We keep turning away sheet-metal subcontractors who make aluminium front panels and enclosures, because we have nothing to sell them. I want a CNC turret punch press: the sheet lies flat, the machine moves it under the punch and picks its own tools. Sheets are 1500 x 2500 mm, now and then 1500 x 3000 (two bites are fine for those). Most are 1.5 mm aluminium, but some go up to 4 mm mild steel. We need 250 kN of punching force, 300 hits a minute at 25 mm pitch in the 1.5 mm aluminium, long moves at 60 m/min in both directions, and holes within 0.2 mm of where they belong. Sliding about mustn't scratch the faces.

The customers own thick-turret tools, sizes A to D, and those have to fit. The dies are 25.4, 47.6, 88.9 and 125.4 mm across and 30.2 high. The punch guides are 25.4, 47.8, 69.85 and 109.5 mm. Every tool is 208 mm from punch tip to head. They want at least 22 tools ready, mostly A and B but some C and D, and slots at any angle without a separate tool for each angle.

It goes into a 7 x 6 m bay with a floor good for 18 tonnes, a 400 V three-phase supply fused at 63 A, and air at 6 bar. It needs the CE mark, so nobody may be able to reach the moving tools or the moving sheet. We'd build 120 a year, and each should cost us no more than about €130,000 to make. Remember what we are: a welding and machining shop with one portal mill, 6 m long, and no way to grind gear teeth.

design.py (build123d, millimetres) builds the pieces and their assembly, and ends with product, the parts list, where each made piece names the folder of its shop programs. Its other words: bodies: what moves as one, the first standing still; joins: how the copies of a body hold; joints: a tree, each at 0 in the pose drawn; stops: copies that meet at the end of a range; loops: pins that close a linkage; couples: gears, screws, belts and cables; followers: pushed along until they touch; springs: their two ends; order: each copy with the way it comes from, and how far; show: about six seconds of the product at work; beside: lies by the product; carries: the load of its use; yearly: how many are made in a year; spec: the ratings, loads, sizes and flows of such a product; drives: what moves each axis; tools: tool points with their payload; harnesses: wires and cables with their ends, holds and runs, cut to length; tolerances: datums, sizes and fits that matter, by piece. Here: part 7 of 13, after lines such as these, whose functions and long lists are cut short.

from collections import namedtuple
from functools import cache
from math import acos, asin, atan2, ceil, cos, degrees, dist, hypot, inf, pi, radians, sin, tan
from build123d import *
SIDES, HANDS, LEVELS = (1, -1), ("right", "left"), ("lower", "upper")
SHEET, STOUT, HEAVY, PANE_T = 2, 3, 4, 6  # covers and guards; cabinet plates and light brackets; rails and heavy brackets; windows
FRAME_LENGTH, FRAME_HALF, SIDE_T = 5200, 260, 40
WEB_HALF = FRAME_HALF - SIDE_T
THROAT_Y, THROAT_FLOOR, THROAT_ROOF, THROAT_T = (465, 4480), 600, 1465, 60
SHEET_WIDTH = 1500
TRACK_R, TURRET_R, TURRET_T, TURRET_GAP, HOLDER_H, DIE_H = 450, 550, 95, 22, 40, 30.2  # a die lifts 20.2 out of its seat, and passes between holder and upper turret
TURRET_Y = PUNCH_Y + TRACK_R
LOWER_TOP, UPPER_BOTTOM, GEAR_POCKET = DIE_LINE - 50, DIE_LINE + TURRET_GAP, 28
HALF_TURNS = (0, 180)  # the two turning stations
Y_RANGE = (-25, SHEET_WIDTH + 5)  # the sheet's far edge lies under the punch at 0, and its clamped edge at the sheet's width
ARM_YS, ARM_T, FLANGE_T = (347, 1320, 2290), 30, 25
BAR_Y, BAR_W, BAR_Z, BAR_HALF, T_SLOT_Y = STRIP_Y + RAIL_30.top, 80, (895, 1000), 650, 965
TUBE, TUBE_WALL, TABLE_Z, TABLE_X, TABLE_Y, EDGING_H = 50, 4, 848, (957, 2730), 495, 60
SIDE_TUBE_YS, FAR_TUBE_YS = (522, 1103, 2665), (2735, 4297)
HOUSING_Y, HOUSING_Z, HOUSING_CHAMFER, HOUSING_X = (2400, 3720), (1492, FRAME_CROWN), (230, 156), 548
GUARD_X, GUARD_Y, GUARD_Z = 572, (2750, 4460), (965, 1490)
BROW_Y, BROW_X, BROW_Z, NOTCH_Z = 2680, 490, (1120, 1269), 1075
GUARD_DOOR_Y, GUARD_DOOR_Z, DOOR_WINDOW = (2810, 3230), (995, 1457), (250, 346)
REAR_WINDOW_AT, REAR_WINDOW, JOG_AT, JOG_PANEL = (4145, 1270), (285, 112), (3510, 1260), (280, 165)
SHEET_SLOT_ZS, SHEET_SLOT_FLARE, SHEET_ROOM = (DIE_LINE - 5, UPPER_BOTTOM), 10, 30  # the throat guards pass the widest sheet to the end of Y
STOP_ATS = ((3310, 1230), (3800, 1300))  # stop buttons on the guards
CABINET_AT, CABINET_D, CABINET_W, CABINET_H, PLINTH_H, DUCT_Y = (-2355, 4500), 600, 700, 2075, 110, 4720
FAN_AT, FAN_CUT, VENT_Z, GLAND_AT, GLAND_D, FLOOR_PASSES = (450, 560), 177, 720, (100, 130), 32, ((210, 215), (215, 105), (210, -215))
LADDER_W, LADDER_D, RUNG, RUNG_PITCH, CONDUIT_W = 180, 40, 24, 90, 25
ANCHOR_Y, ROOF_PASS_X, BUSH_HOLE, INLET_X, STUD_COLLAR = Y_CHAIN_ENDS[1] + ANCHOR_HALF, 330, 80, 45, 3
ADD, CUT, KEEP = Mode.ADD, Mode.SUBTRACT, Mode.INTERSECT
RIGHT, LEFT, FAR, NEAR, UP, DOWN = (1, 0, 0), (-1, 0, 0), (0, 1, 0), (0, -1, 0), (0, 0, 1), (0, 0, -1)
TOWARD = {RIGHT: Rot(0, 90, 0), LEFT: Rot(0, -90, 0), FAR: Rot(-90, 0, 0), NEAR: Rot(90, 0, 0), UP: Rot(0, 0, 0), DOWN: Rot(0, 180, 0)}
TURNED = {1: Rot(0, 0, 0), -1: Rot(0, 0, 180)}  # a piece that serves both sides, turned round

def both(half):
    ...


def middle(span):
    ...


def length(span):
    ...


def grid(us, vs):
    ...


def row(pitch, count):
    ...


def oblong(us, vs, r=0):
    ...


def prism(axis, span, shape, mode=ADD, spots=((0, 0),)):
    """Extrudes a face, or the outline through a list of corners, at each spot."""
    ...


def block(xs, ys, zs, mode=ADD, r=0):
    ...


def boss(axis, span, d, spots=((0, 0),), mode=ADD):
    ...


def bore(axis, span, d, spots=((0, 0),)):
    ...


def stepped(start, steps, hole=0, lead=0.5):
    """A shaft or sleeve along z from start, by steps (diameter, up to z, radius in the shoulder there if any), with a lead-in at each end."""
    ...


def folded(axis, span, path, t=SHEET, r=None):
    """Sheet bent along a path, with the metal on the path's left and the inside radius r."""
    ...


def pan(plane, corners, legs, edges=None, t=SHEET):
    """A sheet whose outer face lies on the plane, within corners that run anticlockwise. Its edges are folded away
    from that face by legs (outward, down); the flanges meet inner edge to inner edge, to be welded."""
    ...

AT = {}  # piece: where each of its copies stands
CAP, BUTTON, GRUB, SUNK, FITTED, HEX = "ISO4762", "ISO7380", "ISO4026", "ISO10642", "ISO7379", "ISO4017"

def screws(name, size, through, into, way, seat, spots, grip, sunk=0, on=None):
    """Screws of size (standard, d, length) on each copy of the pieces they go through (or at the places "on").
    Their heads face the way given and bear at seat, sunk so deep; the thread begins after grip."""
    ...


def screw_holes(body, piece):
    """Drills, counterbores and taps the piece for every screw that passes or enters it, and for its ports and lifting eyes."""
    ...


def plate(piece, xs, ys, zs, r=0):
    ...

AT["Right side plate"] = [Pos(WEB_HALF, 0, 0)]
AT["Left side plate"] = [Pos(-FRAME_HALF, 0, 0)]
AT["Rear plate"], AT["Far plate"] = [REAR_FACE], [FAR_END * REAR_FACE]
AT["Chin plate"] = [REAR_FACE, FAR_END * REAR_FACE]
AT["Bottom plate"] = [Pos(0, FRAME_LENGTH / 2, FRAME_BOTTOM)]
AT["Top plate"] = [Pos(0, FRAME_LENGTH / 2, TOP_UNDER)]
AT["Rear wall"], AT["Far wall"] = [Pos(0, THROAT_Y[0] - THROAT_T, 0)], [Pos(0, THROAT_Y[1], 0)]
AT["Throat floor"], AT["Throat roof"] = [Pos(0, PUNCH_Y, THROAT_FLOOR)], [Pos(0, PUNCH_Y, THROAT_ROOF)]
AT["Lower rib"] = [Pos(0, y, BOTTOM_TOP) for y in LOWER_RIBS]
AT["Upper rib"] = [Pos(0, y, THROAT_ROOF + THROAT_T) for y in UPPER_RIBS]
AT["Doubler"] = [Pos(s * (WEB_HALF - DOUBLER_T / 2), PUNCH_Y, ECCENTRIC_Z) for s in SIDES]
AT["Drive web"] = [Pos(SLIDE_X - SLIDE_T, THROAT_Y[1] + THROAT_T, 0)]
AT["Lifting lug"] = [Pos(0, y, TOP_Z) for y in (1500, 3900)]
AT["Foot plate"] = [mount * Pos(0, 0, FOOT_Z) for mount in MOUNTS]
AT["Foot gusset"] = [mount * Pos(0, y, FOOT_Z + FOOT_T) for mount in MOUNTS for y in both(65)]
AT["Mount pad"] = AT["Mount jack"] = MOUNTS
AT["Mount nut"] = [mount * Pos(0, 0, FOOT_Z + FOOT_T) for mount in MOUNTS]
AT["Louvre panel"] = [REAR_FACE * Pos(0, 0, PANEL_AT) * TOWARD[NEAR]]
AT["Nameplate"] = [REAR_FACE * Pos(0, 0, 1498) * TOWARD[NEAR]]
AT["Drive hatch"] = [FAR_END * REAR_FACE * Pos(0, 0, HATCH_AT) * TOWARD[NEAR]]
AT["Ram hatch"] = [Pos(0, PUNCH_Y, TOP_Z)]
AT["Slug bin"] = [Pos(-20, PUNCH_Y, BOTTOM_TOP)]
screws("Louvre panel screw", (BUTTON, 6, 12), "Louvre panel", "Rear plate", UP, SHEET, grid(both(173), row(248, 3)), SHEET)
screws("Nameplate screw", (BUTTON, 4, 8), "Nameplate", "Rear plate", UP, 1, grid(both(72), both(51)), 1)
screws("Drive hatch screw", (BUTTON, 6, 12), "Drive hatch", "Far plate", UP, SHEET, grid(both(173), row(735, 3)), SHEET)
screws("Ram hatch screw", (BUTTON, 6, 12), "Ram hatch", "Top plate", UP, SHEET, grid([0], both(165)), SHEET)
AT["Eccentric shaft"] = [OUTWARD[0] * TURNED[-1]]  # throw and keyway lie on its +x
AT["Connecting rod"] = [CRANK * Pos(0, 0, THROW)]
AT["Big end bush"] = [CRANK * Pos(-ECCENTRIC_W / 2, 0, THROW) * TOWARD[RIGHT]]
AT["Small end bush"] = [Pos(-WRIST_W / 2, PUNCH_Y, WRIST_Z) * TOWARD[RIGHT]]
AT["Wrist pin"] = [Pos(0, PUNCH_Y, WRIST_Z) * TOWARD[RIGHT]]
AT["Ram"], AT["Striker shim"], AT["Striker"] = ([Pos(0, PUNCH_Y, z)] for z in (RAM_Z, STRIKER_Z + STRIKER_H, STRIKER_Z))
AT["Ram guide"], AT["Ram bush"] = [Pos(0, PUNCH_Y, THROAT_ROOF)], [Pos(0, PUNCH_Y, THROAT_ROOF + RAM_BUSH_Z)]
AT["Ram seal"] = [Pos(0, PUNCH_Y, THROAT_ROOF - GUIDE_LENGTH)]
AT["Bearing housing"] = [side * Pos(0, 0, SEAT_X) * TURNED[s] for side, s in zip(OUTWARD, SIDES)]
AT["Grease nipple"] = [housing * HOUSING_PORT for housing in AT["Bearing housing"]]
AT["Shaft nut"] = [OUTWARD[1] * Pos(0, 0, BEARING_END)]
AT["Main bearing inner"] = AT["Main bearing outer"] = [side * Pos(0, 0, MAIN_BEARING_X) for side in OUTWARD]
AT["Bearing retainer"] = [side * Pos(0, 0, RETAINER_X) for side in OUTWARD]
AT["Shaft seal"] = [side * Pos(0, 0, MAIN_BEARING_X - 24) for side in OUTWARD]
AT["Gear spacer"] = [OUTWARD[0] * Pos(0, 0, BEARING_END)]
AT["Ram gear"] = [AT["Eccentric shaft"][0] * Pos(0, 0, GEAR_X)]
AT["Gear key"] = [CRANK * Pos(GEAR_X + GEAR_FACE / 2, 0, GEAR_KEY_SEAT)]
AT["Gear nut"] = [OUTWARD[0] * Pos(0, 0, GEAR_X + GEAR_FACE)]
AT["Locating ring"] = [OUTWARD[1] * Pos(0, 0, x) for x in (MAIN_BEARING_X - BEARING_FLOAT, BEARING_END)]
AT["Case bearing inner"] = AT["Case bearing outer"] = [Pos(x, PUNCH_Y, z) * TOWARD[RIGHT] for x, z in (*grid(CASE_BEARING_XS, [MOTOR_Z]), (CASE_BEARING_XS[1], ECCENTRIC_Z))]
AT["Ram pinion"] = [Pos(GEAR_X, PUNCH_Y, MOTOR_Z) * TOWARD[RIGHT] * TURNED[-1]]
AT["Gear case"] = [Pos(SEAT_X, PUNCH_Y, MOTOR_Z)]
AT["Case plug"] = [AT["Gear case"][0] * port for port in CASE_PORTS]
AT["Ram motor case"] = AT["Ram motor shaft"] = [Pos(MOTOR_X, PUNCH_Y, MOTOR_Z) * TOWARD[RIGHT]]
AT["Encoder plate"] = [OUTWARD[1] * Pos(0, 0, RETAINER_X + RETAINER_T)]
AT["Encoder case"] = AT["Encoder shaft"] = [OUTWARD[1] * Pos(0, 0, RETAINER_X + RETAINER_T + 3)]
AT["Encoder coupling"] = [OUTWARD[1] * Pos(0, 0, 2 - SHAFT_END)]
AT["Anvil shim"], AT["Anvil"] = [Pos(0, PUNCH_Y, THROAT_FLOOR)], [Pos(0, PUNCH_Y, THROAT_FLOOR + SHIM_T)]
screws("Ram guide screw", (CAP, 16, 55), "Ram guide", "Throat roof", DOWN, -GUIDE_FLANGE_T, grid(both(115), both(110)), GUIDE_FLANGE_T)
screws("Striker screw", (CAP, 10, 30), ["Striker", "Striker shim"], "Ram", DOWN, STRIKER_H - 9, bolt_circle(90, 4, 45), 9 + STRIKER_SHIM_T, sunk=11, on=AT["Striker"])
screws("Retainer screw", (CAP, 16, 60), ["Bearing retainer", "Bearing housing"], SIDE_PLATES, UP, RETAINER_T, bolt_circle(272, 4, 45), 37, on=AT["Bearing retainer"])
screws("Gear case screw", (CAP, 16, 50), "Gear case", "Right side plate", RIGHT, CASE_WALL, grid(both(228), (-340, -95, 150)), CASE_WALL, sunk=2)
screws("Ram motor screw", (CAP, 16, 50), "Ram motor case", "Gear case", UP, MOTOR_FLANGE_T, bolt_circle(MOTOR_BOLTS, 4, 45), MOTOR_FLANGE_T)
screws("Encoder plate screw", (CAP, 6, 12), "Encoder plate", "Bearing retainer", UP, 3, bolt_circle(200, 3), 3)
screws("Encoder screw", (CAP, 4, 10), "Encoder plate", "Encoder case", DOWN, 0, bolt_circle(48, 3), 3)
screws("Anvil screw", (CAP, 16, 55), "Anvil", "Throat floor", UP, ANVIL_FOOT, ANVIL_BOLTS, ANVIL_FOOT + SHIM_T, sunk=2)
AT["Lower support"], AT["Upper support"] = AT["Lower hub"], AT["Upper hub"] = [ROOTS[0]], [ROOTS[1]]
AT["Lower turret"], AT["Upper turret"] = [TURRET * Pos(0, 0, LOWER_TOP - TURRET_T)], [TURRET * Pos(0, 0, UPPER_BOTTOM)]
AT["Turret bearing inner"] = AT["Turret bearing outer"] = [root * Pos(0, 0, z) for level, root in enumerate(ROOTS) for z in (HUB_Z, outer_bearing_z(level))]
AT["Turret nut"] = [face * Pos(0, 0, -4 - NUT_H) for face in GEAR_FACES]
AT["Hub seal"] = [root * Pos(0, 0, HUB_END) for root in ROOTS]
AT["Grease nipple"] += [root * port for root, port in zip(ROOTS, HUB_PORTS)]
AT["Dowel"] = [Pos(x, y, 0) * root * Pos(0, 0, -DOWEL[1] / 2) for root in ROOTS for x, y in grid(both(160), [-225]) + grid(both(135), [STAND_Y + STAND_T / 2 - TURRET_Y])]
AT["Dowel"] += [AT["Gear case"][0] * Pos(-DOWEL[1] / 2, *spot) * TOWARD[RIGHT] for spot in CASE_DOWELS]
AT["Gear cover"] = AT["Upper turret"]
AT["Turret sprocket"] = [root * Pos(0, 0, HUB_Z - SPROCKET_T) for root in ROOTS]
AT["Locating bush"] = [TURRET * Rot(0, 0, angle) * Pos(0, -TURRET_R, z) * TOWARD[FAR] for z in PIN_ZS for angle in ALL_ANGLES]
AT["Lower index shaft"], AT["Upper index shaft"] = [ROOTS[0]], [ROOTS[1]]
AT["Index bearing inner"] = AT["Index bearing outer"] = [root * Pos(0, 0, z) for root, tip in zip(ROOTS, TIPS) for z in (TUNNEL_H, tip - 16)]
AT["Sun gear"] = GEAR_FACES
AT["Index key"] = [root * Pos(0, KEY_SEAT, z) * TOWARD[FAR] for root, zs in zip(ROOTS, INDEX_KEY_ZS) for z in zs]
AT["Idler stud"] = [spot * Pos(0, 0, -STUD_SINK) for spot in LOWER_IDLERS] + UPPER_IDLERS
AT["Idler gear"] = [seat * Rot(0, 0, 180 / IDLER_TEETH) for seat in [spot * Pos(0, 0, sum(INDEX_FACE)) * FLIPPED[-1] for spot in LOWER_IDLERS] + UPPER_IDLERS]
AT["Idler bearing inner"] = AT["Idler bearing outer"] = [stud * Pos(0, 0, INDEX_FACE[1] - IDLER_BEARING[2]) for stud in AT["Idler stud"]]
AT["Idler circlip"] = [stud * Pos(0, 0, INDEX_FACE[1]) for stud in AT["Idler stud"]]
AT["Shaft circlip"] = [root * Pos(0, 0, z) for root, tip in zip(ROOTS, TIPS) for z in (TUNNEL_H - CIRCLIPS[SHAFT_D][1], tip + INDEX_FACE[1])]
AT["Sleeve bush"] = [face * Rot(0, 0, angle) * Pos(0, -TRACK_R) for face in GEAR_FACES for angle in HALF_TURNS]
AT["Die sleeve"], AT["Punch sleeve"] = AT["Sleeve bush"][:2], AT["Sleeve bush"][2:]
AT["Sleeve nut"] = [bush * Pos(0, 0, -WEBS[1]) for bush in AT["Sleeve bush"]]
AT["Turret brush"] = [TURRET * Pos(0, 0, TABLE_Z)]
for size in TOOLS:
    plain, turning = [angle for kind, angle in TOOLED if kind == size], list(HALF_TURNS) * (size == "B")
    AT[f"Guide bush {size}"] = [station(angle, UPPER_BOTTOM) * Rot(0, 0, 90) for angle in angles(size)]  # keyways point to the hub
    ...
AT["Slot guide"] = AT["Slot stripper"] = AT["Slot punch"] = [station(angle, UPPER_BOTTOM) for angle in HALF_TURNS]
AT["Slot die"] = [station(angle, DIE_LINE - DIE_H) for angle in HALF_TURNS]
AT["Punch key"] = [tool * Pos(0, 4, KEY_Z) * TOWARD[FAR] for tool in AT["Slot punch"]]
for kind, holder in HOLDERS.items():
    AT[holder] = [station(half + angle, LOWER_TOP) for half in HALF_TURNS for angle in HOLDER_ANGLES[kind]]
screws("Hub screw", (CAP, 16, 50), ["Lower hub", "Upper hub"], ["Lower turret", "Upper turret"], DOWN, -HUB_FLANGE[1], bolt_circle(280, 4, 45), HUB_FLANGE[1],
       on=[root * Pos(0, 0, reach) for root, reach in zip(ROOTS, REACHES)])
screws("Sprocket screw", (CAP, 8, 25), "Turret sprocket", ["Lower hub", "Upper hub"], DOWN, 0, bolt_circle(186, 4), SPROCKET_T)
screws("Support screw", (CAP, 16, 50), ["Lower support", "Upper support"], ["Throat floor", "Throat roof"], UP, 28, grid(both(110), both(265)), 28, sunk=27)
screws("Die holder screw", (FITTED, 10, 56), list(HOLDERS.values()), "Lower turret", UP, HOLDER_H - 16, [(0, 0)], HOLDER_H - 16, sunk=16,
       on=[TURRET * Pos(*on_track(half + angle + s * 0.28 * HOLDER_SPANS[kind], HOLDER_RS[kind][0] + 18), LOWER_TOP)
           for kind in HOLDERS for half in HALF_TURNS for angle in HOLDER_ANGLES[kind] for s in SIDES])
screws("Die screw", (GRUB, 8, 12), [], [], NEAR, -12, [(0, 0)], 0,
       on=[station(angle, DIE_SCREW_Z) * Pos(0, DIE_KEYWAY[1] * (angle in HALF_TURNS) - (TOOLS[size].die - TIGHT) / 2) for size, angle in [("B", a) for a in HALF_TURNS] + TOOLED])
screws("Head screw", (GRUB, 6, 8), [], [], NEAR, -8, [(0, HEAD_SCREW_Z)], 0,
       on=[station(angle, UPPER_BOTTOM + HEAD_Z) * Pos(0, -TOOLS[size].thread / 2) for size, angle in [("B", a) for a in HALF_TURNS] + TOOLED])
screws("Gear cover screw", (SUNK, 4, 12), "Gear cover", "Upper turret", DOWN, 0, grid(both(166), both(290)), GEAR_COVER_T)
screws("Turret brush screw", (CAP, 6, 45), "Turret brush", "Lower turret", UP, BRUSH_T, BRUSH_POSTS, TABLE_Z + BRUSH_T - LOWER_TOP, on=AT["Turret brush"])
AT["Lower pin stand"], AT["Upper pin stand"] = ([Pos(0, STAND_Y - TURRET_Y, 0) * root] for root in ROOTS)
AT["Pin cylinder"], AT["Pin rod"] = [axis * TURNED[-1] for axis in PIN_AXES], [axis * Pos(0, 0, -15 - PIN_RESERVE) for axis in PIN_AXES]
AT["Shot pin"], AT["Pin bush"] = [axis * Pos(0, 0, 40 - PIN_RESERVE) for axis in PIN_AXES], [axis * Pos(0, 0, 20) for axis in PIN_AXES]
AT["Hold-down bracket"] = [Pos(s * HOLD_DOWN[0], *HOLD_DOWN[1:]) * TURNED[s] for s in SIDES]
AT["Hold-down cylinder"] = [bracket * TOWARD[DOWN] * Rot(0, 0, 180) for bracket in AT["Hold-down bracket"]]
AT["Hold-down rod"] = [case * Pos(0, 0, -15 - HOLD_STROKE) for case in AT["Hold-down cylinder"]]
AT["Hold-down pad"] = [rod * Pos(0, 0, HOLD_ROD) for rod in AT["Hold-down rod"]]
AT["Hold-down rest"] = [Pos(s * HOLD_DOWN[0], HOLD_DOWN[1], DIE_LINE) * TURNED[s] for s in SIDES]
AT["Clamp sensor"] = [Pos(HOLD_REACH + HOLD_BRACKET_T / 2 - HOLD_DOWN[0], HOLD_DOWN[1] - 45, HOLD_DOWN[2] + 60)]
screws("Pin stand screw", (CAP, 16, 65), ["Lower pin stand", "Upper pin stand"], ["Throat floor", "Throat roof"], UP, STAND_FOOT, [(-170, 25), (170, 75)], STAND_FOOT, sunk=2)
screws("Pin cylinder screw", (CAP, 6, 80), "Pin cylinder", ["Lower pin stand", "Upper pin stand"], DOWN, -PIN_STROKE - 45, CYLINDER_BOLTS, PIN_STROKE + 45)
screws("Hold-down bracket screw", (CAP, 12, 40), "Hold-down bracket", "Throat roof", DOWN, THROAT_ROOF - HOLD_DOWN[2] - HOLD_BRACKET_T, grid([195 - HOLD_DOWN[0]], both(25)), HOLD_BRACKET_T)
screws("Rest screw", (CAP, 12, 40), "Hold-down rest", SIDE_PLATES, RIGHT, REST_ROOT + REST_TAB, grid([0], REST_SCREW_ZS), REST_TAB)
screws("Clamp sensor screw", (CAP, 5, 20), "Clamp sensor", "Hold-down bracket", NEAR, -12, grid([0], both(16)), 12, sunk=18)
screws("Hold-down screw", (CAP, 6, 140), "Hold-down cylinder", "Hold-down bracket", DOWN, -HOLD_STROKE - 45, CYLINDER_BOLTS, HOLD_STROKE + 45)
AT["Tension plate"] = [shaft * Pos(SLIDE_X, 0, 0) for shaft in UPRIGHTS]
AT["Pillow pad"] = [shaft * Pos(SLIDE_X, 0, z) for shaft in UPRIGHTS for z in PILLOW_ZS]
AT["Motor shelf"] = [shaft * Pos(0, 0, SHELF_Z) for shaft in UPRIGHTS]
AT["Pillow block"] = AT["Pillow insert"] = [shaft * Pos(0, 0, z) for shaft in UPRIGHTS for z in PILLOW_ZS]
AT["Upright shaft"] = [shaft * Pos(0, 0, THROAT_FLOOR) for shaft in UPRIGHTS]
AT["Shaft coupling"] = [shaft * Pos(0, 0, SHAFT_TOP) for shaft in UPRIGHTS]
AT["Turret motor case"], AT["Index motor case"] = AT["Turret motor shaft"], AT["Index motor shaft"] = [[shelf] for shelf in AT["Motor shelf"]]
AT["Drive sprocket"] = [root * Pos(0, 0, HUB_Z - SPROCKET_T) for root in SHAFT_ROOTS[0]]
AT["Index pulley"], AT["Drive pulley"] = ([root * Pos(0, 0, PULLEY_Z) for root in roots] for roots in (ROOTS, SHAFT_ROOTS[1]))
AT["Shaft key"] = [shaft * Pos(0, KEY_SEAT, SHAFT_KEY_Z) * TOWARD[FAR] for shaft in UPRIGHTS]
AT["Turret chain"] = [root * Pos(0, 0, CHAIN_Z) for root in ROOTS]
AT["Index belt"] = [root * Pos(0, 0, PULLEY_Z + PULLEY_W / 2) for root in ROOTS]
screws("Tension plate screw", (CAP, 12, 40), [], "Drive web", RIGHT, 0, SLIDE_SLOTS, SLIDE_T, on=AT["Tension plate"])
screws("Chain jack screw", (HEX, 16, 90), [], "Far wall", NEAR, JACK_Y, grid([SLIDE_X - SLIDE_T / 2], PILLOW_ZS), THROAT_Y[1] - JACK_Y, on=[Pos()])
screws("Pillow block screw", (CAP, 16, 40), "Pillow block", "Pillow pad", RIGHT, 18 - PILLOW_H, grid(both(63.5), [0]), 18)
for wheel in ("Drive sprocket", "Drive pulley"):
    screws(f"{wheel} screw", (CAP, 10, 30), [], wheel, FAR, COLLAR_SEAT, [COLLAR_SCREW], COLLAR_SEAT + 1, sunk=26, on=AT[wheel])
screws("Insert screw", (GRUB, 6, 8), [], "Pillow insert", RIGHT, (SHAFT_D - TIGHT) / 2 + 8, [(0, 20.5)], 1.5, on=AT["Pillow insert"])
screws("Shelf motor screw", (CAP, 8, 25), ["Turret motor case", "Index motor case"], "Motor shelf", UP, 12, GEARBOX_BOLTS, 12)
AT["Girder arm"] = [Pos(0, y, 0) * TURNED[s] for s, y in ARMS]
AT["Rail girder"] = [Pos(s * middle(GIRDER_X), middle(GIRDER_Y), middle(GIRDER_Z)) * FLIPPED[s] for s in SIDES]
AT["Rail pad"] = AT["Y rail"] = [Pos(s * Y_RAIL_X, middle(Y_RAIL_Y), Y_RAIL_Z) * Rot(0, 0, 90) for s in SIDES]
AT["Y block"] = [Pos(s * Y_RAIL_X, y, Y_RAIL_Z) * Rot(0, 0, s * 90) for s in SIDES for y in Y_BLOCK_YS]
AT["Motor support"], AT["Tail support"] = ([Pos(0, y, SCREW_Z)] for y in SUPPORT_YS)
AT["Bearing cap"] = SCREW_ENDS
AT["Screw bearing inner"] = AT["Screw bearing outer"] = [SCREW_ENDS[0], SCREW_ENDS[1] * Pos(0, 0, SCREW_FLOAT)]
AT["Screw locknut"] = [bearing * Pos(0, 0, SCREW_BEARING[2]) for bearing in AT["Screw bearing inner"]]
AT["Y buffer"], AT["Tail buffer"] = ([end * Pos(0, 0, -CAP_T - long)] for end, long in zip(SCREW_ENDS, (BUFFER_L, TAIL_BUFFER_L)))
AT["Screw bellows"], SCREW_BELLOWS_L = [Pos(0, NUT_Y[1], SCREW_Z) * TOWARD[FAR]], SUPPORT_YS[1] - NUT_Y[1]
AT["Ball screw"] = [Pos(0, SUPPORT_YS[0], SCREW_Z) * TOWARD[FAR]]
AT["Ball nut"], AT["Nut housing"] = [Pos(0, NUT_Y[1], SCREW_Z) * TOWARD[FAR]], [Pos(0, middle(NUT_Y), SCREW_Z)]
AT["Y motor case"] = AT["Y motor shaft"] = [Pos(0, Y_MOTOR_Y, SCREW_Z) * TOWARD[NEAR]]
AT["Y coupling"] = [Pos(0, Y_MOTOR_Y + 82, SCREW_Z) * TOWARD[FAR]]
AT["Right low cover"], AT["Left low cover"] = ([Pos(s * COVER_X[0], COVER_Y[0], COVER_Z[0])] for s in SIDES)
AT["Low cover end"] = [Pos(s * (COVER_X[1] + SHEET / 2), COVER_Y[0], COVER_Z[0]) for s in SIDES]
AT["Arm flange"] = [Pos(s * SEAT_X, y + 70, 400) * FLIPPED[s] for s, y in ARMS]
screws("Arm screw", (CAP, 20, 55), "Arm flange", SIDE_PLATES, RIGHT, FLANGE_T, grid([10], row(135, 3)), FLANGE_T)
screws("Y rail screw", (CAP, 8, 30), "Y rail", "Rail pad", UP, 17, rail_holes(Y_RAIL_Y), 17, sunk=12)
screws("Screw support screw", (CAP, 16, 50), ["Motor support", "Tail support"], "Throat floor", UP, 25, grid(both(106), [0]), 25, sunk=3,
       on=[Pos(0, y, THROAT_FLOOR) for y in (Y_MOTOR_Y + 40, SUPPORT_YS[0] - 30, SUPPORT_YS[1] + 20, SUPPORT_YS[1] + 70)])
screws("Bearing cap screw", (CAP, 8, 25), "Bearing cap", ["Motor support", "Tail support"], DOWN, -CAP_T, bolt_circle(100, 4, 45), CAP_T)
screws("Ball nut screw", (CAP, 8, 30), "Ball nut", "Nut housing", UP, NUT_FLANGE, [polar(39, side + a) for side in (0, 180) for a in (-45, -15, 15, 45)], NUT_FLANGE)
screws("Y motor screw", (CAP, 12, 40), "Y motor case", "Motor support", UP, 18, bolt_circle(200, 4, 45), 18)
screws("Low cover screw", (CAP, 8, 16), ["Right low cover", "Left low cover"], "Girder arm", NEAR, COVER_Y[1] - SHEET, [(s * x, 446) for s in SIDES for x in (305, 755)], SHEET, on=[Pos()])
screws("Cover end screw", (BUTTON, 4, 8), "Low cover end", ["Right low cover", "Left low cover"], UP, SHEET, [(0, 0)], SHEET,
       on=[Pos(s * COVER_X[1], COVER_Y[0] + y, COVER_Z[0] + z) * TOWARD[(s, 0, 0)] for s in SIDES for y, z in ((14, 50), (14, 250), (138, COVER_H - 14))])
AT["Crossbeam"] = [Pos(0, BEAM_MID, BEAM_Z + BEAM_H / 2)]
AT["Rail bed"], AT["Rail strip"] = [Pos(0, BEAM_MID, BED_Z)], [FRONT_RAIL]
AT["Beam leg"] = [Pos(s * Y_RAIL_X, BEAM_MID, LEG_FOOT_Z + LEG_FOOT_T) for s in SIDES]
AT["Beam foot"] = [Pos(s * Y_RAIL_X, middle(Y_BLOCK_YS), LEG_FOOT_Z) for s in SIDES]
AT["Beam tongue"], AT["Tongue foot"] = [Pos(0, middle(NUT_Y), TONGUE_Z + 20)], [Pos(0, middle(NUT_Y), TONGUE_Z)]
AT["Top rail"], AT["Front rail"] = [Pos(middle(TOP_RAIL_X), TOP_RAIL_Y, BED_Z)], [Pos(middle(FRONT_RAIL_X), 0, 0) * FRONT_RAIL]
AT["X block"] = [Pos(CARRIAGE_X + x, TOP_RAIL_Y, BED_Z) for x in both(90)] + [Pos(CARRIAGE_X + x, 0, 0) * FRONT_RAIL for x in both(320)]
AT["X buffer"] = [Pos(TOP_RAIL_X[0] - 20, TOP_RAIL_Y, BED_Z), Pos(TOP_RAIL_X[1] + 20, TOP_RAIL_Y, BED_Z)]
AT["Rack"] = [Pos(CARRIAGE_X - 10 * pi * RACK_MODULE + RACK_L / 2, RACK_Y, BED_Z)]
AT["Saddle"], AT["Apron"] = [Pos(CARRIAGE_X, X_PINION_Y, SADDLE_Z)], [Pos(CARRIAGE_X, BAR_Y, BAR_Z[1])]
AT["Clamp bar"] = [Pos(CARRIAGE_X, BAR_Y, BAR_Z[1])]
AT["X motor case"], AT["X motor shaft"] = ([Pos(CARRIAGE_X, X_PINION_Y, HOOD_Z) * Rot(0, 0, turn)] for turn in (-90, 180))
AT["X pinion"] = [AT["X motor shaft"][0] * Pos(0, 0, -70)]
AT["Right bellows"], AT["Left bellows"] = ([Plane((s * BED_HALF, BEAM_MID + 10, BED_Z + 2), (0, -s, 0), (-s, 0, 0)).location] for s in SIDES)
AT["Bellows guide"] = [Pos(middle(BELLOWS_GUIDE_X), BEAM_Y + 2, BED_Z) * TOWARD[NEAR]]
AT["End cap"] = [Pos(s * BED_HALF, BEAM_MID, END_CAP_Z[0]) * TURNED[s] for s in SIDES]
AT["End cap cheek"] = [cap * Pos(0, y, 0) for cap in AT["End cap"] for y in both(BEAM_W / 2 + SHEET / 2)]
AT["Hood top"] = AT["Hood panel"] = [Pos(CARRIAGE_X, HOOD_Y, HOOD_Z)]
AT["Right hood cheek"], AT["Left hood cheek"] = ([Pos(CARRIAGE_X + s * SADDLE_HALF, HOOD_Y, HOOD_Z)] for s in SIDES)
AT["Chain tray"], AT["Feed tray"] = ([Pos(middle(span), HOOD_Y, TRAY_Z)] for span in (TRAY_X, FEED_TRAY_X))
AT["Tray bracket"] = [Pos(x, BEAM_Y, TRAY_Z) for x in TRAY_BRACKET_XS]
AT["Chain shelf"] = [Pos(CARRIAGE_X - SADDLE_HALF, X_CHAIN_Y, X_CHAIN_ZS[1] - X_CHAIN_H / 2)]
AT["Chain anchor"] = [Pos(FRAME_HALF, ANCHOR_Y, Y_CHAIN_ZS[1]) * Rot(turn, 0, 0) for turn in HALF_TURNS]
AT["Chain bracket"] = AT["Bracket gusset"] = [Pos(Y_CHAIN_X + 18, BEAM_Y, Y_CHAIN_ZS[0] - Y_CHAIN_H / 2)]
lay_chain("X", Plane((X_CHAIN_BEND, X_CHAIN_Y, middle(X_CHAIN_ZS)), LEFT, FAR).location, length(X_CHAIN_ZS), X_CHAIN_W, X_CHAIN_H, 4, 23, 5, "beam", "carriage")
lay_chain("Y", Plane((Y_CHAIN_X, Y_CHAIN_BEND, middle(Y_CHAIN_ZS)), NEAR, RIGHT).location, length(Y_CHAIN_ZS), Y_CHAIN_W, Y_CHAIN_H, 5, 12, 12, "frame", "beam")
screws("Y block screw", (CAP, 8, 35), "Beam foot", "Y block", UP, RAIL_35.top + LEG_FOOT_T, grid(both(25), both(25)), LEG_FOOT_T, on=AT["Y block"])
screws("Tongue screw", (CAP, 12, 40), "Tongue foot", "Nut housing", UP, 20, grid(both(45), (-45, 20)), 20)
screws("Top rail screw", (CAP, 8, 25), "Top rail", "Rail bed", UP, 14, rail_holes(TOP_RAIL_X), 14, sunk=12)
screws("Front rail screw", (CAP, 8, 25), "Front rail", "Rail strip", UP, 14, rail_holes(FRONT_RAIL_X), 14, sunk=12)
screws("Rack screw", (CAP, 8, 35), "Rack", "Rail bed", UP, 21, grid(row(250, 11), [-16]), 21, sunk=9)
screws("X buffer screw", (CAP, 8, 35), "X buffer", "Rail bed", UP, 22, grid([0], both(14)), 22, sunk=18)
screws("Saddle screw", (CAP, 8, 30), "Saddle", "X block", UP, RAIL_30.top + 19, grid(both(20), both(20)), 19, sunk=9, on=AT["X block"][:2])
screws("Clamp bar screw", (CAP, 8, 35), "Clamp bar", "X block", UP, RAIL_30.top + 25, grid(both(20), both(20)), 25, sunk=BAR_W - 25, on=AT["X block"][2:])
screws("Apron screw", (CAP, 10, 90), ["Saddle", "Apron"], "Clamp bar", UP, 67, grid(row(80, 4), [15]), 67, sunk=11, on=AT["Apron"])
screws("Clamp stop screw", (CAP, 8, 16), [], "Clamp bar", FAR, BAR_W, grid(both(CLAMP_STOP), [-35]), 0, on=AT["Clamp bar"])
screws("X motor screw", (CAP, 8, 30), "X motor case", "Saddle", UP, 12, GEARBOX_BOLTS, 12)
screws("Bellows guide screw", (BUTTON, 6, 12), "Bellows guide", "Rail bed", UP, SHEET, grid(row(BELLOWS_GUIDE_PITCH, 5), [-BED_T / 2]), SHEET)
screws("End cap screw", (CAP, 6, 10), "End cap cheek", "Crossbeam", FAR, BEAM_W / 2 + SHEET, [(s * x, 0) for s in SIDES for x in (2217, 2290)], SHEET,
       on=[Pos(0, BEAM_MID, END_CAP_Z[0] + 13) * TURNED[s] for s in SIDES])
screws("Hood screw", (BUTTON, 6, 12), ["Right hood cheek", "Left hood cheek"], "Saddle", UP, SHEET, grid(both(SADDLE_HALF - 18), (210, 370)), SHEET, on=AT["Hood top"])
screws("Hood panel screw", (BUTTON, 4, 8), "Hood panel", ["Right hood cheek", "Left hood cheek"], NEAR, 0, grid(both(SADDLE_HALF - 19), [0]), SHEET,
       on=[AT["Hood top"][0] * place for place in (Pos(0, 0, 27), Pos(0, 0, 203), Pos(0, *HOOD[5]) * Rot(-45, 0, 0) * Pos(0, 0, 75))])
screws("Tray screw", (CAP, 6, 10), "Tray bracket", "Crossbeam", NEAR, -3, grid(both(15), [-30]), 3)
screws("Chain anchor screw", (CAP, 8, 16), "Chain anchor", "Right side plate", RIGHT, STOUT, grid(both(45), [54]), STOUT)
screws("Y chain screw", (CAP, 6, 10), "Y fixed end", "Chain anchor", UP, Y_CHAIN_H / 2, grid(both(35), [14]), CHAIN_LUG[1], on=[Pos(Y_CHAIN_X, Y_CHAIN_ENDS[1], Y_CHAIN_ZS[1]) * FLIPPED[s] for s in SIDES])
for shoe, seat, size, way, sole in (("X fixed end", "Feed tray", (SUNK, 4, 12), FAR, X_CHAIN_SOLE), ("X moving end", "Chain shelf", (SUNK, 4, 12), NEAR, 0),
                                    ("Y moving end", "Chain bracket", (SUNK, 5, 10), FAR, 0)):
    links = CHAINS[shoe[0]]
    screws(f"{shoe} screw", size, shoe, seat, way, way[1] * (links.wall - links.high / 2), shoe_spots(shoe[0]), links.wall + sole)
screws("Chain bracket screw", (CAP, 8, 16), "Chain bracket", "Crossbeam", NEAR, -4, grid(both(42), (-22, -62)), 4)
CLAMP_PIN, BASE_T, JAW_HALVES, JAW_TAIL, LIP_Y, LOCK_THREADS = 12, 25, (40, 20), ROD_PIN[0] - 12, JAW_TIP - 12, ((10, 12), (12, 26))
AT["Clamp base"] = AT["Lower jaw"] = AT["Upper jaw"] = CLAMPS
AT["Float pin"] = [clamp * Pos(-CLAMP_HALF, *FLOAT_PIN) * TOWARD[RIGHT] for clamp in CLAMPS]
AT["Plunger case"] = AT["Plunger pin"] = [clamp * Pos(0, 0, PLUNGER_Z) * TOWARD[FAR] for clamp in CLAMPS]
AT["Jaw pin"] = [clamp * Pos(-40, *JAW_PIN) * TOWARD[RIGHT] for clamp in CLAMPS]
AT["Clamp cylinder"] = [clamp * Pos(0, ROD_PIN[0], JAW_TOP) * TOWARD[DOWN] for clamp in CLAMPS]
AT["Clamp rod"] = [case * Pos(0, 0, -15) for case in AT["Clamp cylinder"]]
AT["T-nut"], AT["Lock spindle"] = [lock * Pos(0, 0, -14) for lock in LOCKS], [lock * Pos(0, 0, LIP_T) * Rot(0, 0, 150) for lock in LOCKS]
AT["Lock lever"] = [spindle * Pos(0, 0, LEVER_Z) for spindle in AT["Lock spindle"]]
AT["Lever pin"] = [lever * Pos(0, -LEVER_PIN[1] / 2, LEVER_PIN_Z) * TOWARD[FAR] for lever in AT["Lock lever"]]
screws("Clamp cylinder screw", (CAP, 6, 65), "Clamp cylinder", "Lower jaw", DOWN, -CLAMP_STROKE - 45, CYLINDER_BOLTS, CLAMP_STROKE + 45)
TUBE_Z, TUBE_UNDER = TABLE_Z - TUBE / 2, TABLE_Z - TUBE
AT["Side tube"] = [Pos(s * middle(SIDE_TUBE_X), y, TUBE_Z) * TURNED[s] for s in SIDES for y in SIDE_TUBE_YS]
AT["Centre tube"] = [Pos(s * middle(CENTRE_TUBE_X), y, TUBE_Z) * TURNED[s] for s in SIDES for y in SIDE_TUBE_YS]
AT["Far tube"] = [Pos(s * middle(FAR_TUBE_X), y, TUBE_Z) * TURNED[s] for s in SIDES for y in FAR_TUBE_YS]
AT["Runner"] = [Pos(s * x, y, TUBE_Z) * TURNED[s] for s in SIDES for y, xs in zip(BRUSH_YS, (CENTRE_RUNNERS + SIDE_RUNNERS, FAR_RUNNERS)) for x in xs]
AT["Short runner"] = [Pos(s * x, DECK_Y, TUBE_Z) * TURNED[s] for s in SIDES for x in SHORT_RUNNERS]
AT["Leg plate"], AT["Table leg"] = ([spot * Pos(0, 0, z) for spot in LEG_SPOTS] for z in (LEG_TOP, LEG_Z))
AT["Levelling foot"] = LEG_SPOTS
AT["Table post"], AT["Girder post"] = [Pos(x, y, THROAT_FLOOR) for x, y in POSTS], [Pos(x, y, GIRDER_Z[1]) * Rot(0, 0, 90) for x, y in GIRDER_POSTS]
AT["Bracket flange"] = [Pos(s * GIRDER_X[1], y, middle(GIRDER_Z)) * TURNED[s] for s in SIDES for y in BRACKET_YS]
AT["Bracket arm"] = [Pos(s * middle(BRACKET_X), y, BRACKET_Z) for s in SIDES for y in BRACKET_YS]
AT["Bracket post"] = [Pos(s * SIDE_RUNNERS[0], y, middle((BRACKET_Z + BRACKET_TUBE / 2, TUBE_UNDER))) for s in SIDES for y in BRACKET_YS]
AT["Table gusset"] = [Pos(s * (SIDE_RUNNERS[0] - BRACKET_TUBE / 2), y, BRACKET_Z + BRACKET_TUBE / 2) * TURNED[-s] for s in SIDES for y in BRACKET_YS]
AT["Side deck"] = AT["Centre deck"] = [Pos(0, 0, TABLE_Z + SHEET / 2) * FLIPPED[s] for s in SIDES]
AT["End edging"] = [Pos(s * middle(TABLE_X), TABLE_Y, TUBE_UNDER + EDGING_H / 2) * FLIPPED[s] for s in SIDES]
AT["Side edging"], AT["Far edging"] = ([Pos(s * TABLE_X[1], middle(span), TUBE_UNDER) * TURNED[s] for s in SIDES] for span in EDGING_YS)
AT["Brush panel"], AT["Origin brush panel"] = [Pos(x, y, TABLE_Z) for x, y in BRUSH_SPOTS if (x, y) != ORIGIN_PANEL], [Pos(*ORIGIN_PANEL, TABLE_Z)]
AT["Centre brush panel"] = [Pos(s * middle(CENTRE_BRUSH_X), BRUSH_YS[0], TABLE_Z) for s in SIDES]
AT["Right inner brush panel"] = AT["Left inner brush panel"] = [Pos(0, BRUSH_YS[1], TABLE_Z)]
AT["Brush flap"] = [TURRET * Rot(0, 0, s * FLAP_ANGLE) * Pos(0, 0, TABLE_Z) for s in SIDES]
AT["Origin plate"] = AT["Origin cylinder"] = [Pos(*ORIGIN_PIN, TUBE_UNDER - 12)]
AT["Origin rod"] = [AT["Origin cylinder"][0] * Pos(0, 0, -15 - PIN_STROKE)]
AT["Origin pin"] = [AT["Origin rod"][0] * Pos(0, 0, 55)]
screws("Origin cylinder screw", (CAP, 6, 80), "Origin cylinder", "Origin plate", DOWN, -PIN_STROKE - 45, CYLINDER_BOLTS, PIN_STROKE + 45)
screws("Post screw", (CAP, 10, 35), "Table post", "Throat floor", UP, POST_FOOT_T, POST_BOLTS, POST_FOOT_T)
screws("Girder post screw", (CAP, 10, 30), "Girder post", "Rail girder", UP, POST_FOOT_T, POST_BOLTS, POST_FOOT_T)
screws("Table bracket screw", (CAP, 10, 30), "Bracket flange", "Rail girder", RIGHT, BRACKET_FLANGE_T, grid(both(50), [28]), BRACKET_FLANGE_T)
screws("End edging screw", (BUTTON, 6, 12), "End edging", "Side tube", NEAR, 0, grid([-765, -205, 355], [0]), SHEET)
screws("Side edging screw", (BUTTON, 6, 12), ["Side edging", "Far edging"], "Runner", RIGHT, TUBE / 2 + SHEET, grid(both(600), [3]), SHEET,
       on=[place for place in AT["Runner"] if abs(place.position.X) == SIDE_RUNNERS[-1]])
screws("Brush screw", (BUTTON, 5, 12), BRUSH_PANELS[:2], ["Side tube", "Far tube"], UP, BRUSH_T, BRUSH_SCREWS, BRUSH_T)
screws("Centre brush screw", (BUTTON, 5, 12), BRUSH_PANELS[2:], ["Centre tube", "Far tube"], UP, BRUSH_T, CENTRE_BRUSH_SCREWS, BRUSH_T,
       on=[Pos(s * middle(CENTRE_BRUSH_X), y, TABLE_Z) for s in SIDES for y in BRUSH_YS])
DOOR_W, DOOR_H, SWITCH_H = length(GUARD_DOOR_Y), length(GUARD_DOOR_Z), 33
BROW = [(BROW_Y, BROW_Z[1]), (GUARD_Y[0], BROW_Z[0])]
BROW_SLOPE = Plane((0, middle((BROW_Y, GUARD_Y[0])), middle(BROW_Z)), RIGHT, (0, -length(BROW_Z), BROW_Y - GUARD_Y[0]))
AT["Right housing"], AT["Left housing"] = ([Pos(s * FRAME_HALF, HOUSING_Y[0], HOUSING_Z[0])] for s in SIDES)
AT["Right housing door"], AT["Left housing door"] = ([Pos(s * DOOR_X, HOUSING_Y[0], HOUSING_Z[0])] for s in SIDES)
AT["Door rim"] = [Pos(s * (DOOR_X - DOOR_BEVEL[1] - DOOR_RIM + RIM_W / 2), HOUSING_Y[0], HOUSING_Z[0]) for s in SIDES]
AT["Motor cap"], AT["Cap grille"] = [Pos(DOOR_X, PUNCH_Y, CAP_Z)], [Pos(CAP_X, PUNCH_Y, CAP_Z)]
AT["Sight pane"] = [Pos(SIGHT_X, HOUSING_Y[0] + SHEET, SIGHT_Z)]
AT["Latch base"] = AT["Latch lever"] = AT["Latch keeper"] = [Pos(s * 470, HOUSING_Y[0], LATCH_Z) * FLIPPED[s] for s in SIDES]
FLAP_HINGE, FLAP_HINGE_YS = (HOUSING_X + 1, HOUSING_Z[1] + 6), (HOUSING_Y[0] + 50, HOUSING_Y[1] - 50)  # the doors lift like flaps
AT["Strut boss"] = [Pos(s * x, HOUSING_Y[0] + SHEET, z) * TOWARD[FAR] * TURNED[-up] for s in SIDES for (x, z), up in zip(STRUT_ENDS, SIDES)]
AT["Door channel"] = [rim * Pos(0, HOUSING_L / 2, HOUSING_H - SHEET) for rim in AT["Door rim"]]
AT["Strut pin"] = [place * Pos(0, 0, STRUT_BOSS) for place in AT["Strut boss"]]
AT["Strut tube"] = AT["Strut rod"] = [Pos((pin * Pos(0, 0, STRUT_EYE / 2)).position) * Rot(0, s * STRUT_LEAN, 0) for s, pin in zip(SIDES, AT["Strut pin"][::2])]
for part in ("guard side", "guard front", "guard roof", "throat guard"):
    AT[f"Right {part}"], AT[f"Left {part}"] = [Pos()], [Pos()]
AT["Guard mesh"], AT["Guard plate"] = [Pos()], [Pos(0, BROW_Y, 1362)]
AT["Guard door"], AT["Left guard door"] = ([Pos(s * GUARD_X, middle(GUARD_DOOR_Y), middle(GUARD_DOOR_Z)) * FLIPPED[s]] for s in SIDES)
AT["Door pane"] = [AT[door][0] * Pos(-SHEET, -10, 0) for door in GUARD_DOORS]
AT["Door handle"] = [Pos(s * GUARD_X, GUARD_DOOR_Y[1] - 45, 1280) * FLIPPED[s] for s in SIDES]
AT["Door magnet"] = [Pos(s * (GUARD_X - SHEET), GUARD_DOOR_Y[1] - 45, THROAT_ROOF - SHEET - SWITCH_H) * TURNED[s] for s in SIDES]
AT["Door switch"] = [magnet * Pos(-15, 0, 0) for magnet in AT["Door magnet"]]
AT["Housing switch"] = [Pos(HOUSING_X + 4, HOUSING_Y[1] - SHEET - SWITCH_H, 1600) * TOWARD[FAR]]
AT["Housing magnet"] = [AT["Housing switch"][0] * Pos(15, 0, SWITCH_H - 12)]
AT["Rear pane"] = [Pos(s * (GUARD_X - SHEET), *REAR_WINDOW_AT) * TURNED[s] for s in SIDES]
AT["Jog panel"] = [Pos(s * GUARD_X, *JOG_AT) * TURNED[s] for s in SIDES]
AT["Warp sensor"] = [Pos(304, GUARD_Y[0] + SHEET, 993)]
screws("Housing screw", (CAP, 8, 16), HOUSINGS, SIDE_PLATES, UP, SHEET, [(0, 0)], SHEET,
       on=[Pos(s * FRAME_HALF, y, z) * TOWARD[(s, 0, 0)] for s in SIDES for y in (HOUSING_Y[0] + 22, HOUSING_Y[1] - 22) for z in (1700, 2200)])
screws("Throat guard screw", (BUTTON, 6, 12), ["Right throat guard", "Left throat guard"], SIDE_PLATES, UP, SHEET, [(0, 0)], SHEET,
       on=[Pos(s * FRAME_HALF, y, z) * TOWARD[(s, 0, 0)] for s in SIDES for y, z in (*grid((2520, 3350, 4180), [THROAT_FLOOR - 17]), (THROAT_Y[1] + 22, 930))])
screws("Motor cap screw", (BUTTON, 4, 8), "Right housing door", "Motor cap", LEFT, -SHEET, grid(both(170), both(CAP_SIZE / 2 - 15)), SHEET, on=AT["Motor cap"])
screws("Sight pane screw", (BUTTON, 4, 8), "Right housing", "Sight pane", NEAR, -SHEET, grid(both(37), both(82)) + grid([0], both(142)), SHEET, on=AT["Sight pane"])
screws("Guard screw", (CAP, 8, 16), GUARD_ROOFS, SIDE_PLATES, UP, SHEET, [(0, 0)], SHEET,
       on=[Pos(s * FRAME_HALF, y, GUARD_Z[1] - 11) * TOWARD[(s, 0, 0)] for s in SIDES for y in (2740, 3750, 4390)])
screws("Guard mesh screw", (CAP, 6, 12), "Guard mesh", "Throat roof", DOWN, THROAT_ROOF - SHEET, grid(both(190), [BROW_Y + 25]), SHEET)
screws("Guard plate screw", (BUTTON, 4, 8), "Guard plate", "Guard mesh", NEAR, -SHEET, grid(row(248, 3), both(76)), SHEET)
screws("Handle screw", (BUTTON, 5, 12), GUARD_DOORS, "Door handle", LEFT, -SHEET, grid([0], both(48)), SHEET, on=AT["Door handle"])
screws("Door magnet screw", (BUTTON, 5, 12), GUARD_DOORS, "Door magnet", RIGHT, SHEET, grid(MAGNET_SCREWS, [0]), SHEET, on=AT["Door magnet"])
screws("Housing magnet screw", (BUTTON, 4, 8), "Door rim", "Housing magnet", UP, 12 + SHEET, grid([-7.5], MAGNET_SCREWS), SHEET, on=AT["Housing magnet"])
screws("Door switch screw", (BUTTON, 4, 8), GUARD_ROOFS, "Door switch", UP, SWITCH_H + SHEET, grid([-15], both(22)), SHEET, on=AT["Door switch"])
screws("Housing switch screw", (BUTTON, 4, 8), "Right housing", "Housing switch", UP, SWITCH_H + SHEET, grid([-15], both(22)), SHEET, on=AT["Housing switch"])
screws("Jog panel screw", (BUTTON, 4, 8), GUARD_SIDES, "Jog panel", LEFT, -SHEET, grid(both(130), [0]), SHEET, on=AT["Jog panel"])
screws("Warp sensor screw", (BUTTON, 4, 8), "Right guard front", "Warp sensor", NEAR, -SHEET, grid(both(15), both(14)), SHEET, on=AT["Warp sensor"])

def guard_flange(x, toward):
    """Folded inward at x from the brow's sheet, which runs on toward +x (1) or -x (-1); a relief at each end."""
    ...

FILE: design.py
def throat_guard(piece, side):
    """Closes the throat's side round the lower chain and belt: up to the table, the turret's underside and, behind the table, the turret guard."""
    near, far, low, high, top = ARM_YS[2] + 170, THROAT_Y[1] + 40, THROAT_FLOOR - 30, TABLE_Z - 3, GUARD_Z[0] - 2
    tube, disc = TUBE / 2 + 4, (TURRET_R ** 2 - FRAME_HALF ** 2) ** 0.5 + 5
    behind_table = FAR_TUBE_YS[1] + tube
    notches = [((SIDE_TUBE_YS[2] - tube, FAR_TUBE_YS[0] + tube), TUBE_UNDER), ((TURRET_Y - disc, TURRET_Y + disc), LOWER_TOP - TURRET_T),
               ((FAR_TUBE_YS[1] - tube - 6, behind_table), TUBE_UNDER - CONDUIT_W * (side < 0))]
    reach, (sill, lintel), flare = BAR_Y + BAR_W + LIP_Y + Y_RANGE[1] + SHEET_WIDTH + SHEET_ROOM, SHEET_SLOT_ZS, SHEET_SLOT_FLARE
    slot = [(behind_table, lintel + flare), (behind_table + 2 * flare, lintel), (reach, lintel, 5), (reach, sill, 5), (behind_table + 2 * flare, sill), (behind_table, sill - flare)]
    with BuildPart() as guard:
        wall = (FRAME_HALF, FRAME_HALF + SHEET)
        prism("x", wall, [(near, low, 5), (far, low, 5), (far, top - 8, 5), (behind_table, top - 8), *slot, (behind_table, high), (near, high, 5)])
        for ys, under in notches:
            prism("x", wall, oblong(ys, (under - 4, top), 3), CUT)
        folded("y", (behind_table, GUARD_Y[1]), [(GUARD_X, top), (FRAME_HALF, top), (FRAME_HALF, top - 20)])
        if side < 0:
            mirror(about=Plane.YZ, mode=Mode.REPLACE)
        screw_holes(guard, piece)
    return guard.part


def make_right_throat_guard():
    return throat_guard("Right throat guard", 1)


def make_left_throat_guard():
    return throat_guard("Left throat guard", -1)


def make_guard_mesh():
    holes = [(x + 4 * (-1) ** k, y) for k, y in enumerate(row(12, 12)) for x in row(16, 31)]
    with BuildPart() as guard:
        folded("x", both(FRAME_HALF), [(BROW_Y, THROAT_ROOF - 6), *BROW, (GUARD_Y[0], NOTCH_Z)])
        folded("x", both(WEB_HALF - 5), [(BROW_Y + 40, THROAT_ROOF), (BROW_Y, THROAT_ROOF), (BROW_Y, THROAT_ROOF - 12)])
        prism("y", (BROW_Y, BROW_Y + SHEET), oblong(both(230), (1300, 1424), 10), CUT)  # reaches the striker
        for s in SIDES:
            guard_flange(s * FRAME_HALF, -s)
        screw_holes(guard, "Guard mesh")
        with BuildSketch(BROW_SLOPE):
            with Locations(*holes):
                Circle(4.5)
        extrude(amount=-SHEET, mode=CUT)
    return guard.part


def make_guard_plate():
    return plate("Guard plate", both(FRAME_HALF), (-SHEET, 0), both(90))


def guard_door(piece):
    with BuildPart() as door:
        pan(Plane.YZ, [p[:2] for p in oblong(both(DOOR_W / 2), both(DOOR_H / 2))], [(0, 15)])
        prism("x", (-SHEET, 0), oblong(*(both(v / 2) for v in DOOR_WINDOW), 15), CUT, [(-10, 0)])
        screw_holes(door, piece)
    return door.part


def make_guard_door():
    return guard_door("Guard door")


def make_left_guard_door():
    return guard_door("Left guard door")


def make_door_pane():
    return plate("Door pane", (-PANE_T, 0), *(both(v / 2 + 12) for v in DOOR_WINDOW))


def make_rear_pane():
    return plate("Rear pane", (-PANE_T, 0), *(both(v / 2 + 12) for v in REAR_WINDOW))


def make_door_handle():
    with BuildPart() as handle:
        prism("y", both(9), [(0, -60), (34, -60, 14), (34, 60, 14), (0, 60), (0, 36), (24, 36, 6), (24, -36, 6), (0, -36)])
        screw_holes(handle, "Door handle")
    return handle.part


def magnet(piece):
    return plate(piece, (-15, 0), both(32), both(12))


def make_door_magnet():
    return magnet("Door magnet")


def make_door_switch():
    return plate("Door switch", (-30, 0), both(32), (-12, SWITCH_H))


def make_housing_switch():
    return make_door_switch()


def make_housing_magnet():
    return magnet("Housing magnet")


def make_jog_panel():
    w, h = (v / 2 for v in JOG_PANEL)
    with BuildPart() as panel:
        block((0, 10), both(w), both(h))
        screw_holes(panel, "Jog panel")
        block((6, 10), both(w - 18), both(h - 18), CUT)
        block((-15, 0), both(110), both(53))
        boss("x", (6, 14), 28, grid(row(58, 4), both(28)))
    return panel.part


def make_warp_sensor():
    return plate("Warp sensor", both(22), (0, 30), both(21))


# ---------------------------------------------------------------- Control cabinet
CABINET = Pos(CABINET_AT[0], CABINET_AT[1] + CABINET_W / 2, 0)  # the middle of its front, which faces the operator on -x
CABINET_Z, CABINET_HALF = (PLINTH_H + 3, CABINET_H - 3), CABINET_W / 2
DUCT_X = (CABINET_AT[0] + CABINET_D, -FRAME_HALF)
MOUNTING_X, PLATE_RAIL_Z, SCREEN_Z, KEYBOARD_Z, SWITCH_ATS = 180, 860, 1560, 1225, ((-270, 1400), (270, 1750))
SILL_H, RETURN_W, SEAL_LIP, GASKET = 85, 35, 22, (16, 11)  # a lip all round the opening stands 3 deep in the door's gasket
SILL_HALF = CABINET_HALF - RETURN_W + 3 * SHEET
FRONT_HATCH, FRONT_HATCH_Z = (240, 210), 960  # half sizes; reaches the CNC's plugs, the stop button and the main switch
AT["Plinth"], AT["Cabinet shell"] = [CABINET * Pos(CABINET_D / 2, 0, 0) * TURNED[s] for s in SIDES], [CABINET]
AT["Cabinet sill"] = [CABINET * Pos(CABINET_D, 0, z) * Rot(turn, 0, 0) for z, turn in zip(CABINET_Z, HALF_TURNS)]
AT["Front hatch"] = [CABINET * Pos(0, 0, FRONT_HATCH_Z)]
AT["Cabinet floor"], AT["Cabinet roof"] = [CABINET * Pos(0, 0, PLINTH_H)], [CABINET * Pos(0, 0, CABINET_Z[1])]
AT["Mounting plate"] = [CABINET * Pos(MOUNTING_X, 0, middle(CABINET_Z))]
AT["Plate rail"] = [AT["Mounting plate"][0] * Pos(0, 0, z) for z in both(PLATE_RAIL_Z)]
AT["Cabinet door"] = AT["Door gasket"] = [CABINET * Pos(CABINET_D + 32, 0, middle(CABINET_Z))]
AT["Lock barrel"] = AT["Lock insert"] = AT["Lock cam"] = [AT["Cabinet door"][0] * Pos(0, 62 - CABINET_HALF, 0) * TOWARD[RIGHT]]
EYES = [(65, 50 - CABINET_HALF), (CABINET_D - 65, CABINET_HALF - 50)]

AT["Eye bolt"], AT["Eye nut"] = ([CABINET * Pos(x, y, z) for x, y in EYES] for z in (CABINET_H, CABINET_Z[1] - 10.8))
AT["Control panel"], AT["Keyboard shelf"], AT["Handwheel"] = [CABINET * Pos(0, 0, SCREEN_Z)], [CABINET * Pos(0, 0, KEYBOARD_Z)], [CABINET * Pos(0, -295, 1050)]
AT["Stop button"] = [CABINET * Pos(0, *SWITCH_ATS[0]) * TOWARD[LEFT], Pos(-GUARD_X, *STOP_ATS[1]) * TOWARD[LEFT]]
AT["Main switch"] = [CABINET * Pos(0, *SWITCH_ATS[1]) * TOWARD[LEFT]]
AT["Panel nut"] = [place * Pos(0, 0, -SHEET - 6) for place in AT["Stop button"] + AT["Main switch"] + AT["Lock barrel"]]
AT["Floor duct"] = [Pos(middle(DUCT_X), DUCT_Y, 0)]
screws("Control panel screw", (CAP, 4, 10), "Control panel", "Cabinet shell", LEFT, -5, grid(both(205), both(225)), 5, sunk=5)
screws("Front hatch screw", (BUTTON, 4, 8), "Front hatch", "Cabinet shell", LEFT, -SHEET, grid(*(both(half - 12) for half in FRONT_HATCH)), SHEET)
screws("Keyboard screw", (CAP, 6, 16), "Cabinet shell", "Keyboard shelf", RIGHT, SHEET, grid(both(240), both(16)), SHEET, on=AT["Keyboard shelf"])
screws("Mounting plate screw", (CAP, 8, 16), "Mounting plate", "Plate rail", RIGHT, 0, grid(both(275), both(PLATE_RAIL_Z)), 3)
screws("Lock screw", (BUTTON, 6, 12), "Lock cam", "Lock insert", DOWN, -37.1, [(0, 0)], 3)
screws("Duct screw", (CAP, 6, 12), "Floor duct", ["Left side plate", "Plinth"], LEFT, length(DUCT_X) / 2 - SHEET, grid(both(95), [75]), SHEET, on=[AT["Floor duct"][0] * TURNED[s] for s in SIDES])


def hinge_at(point, toward_door, outward):
    return Plane(Vector(point) + Vector(outward) * 6, toward_door, Vector(toward_door).cross(Vector(outward))).location


DOORS = {"right housing door": [hinge_at((FLAP_HINGE[0], y, HOUSING_Z[1]), RIGHT, UP) for y in FLAP_HINGE_YS],
         "left housing door": [hinge_at((-FLAP_HINGE[0], y, HOUSING_Z[1]), LEFT, UP) for y in FLAP_HINGE_YS],
         "right guard door": [hinge_at((GUARD_X, GUARD_DOOR_Y[0] - 1, z), FAR, RIGHT) for z in (1070, 1380)],
         "left guard door": [hinge_at((-GUARD_X, GUARD_DOOR_Y[0] - 1, z), FAR, LEFT) for z in (1070, 1380)],
         "cabinet door": [hinge_at((DUCT_X[0] + 1, CABINET_AT[1] + CABINET_W, z), RIGHT, FAR) for z in (450, 1750)]}
AT["Hinge pin leaf"] = AT["Hinge door leaf"] = [hinge for hinges in DOORS.values() for hinge in hinges]


def make_hinge_pin_leaf():
    with BuildPart() as leaf:
        stepped(-30, [(11, 0), (6, 30.1), (10, 32)])
        block((-24, -2), (-6, -3), (-30, 0))
    return leaf.part


def make_hinge_door_leaf():
    with BuildPart() as leaf:
        stepped(0, [(11, 30)], 6.1, 0)
        block((3, 24), (-6, -3), (0, 30))
    return leaf.part


def make_plinth():
    """One of two halves; the floor duct meets the opening of one, and the supply enters by that of the other."""
    half = CABINET_D / 2
    with BuildPart() as plinth:
        folded("z", (0, PLINTH_H), [(0, -CABINET_HALF), (half, -CABINET_HALF), (half, CABINET_HALF), (0, CABINET_HALF)], STOUT)
        prism("x", (half - STOUT, half), oblong(both(65), (15, 95), 10), CUT, [(DUCT_Y - CABINET.position.Y, 0)])
        screw_holes(plinth, "Plinth")
    return plinth.part


def make_cabinet_shell():
    half = [(CABINET_D + SEAL_LIP, CABINET_HALF - RETURN_W), (CABINET_D, CABINET_HALF - RETURN_W), (CABINET_D, CABINET_HALF), (0, CABINET_HALF)]
    with BuildPart() as shell:
        folded("z", CABINET_Z, half + [(x, -y) for x, y in half[::-1]])
        prism("x", (CABINET_D - SHEET, CABINET_D + SEAL_LIP), oblong(both(SILL_HALF), both(SILL_H + SHEET)), CUT, grid([0], CABINET_Z))  # for sill and lintel
        prism("x", (0, SHEET), oblong(*(both(v - 25) for v in FRONT_HATCH), 10), CUT, [(0, FRONT_HATCH_Z)])
        prism("x", (0, SHEET), oblong(both(192), both(212), 3), CUT, [(0, SCREEN_Z)])
        bore("x", (0, SHEET), 22.3, [*SWITCH_ATS, (0, KEYBOARD_Z)])  # 22 hole
        prism("y", (CABINET_HALF - SHEET, CABINET_HALF), oblong(both(FAN_CUT / 2), both(FAN_CUT / 2), 2), CUT, [FAN_AT])
        screw_holes(shell, "Cabinet shell")
    return shell.part


def make_cabinet_sill():
    """Turned over, it is the lintel."""
    with BuildPart() as sill:
        folded("y", both(SILL_HALF), [(0, 0), (0, SILL_H), (SEAL_LIP, SILL_H)])
    return sill.part


def make_door_gasket():
    (wide, thick), lips = GASKET, (CABINET_HALF - RETURN_W - SHEET / 2, length(CABINET_Z) / 2 - SILL_H - SHEET / 2)
    with BuildPart() as gasket:
        for more, mode in ((wide / 2, ADD), (-wide / 2, CUT)):
            prism("x", (-SHEET - thick, -SHEET), oblong(*(both(half + more) for half in lips)), mode)
    return gasket.part


def make_front_hatch():
    with BuildPart() as hatch:
        prism("x", (-SHEET, 0), oblong(*map(both, FRONT_HATCH), 6))
        screw_holes(hatch, "Front hatch")
    return hatch.part


def make_cabinet_floor():
    with BuildPart() as floor:
        block((0, CABINET_D), both(CABINET_HALF), (0, 3), r=4)
        bore("z", (0, 3), BUSH_HOLE, FLOOR_PASSES)
        bore("z", (0, 3), GLAND_D + 0.5, [GLAND_AT])
    return floor.part


def make_cabinet_roof():
    with BuildPart() as roof:
        block((0, CABINET_D), both(CABINET_HALF), (0, 3), r=4)
        bore("z", (0, 3), 13, EYES)
    return roof.part
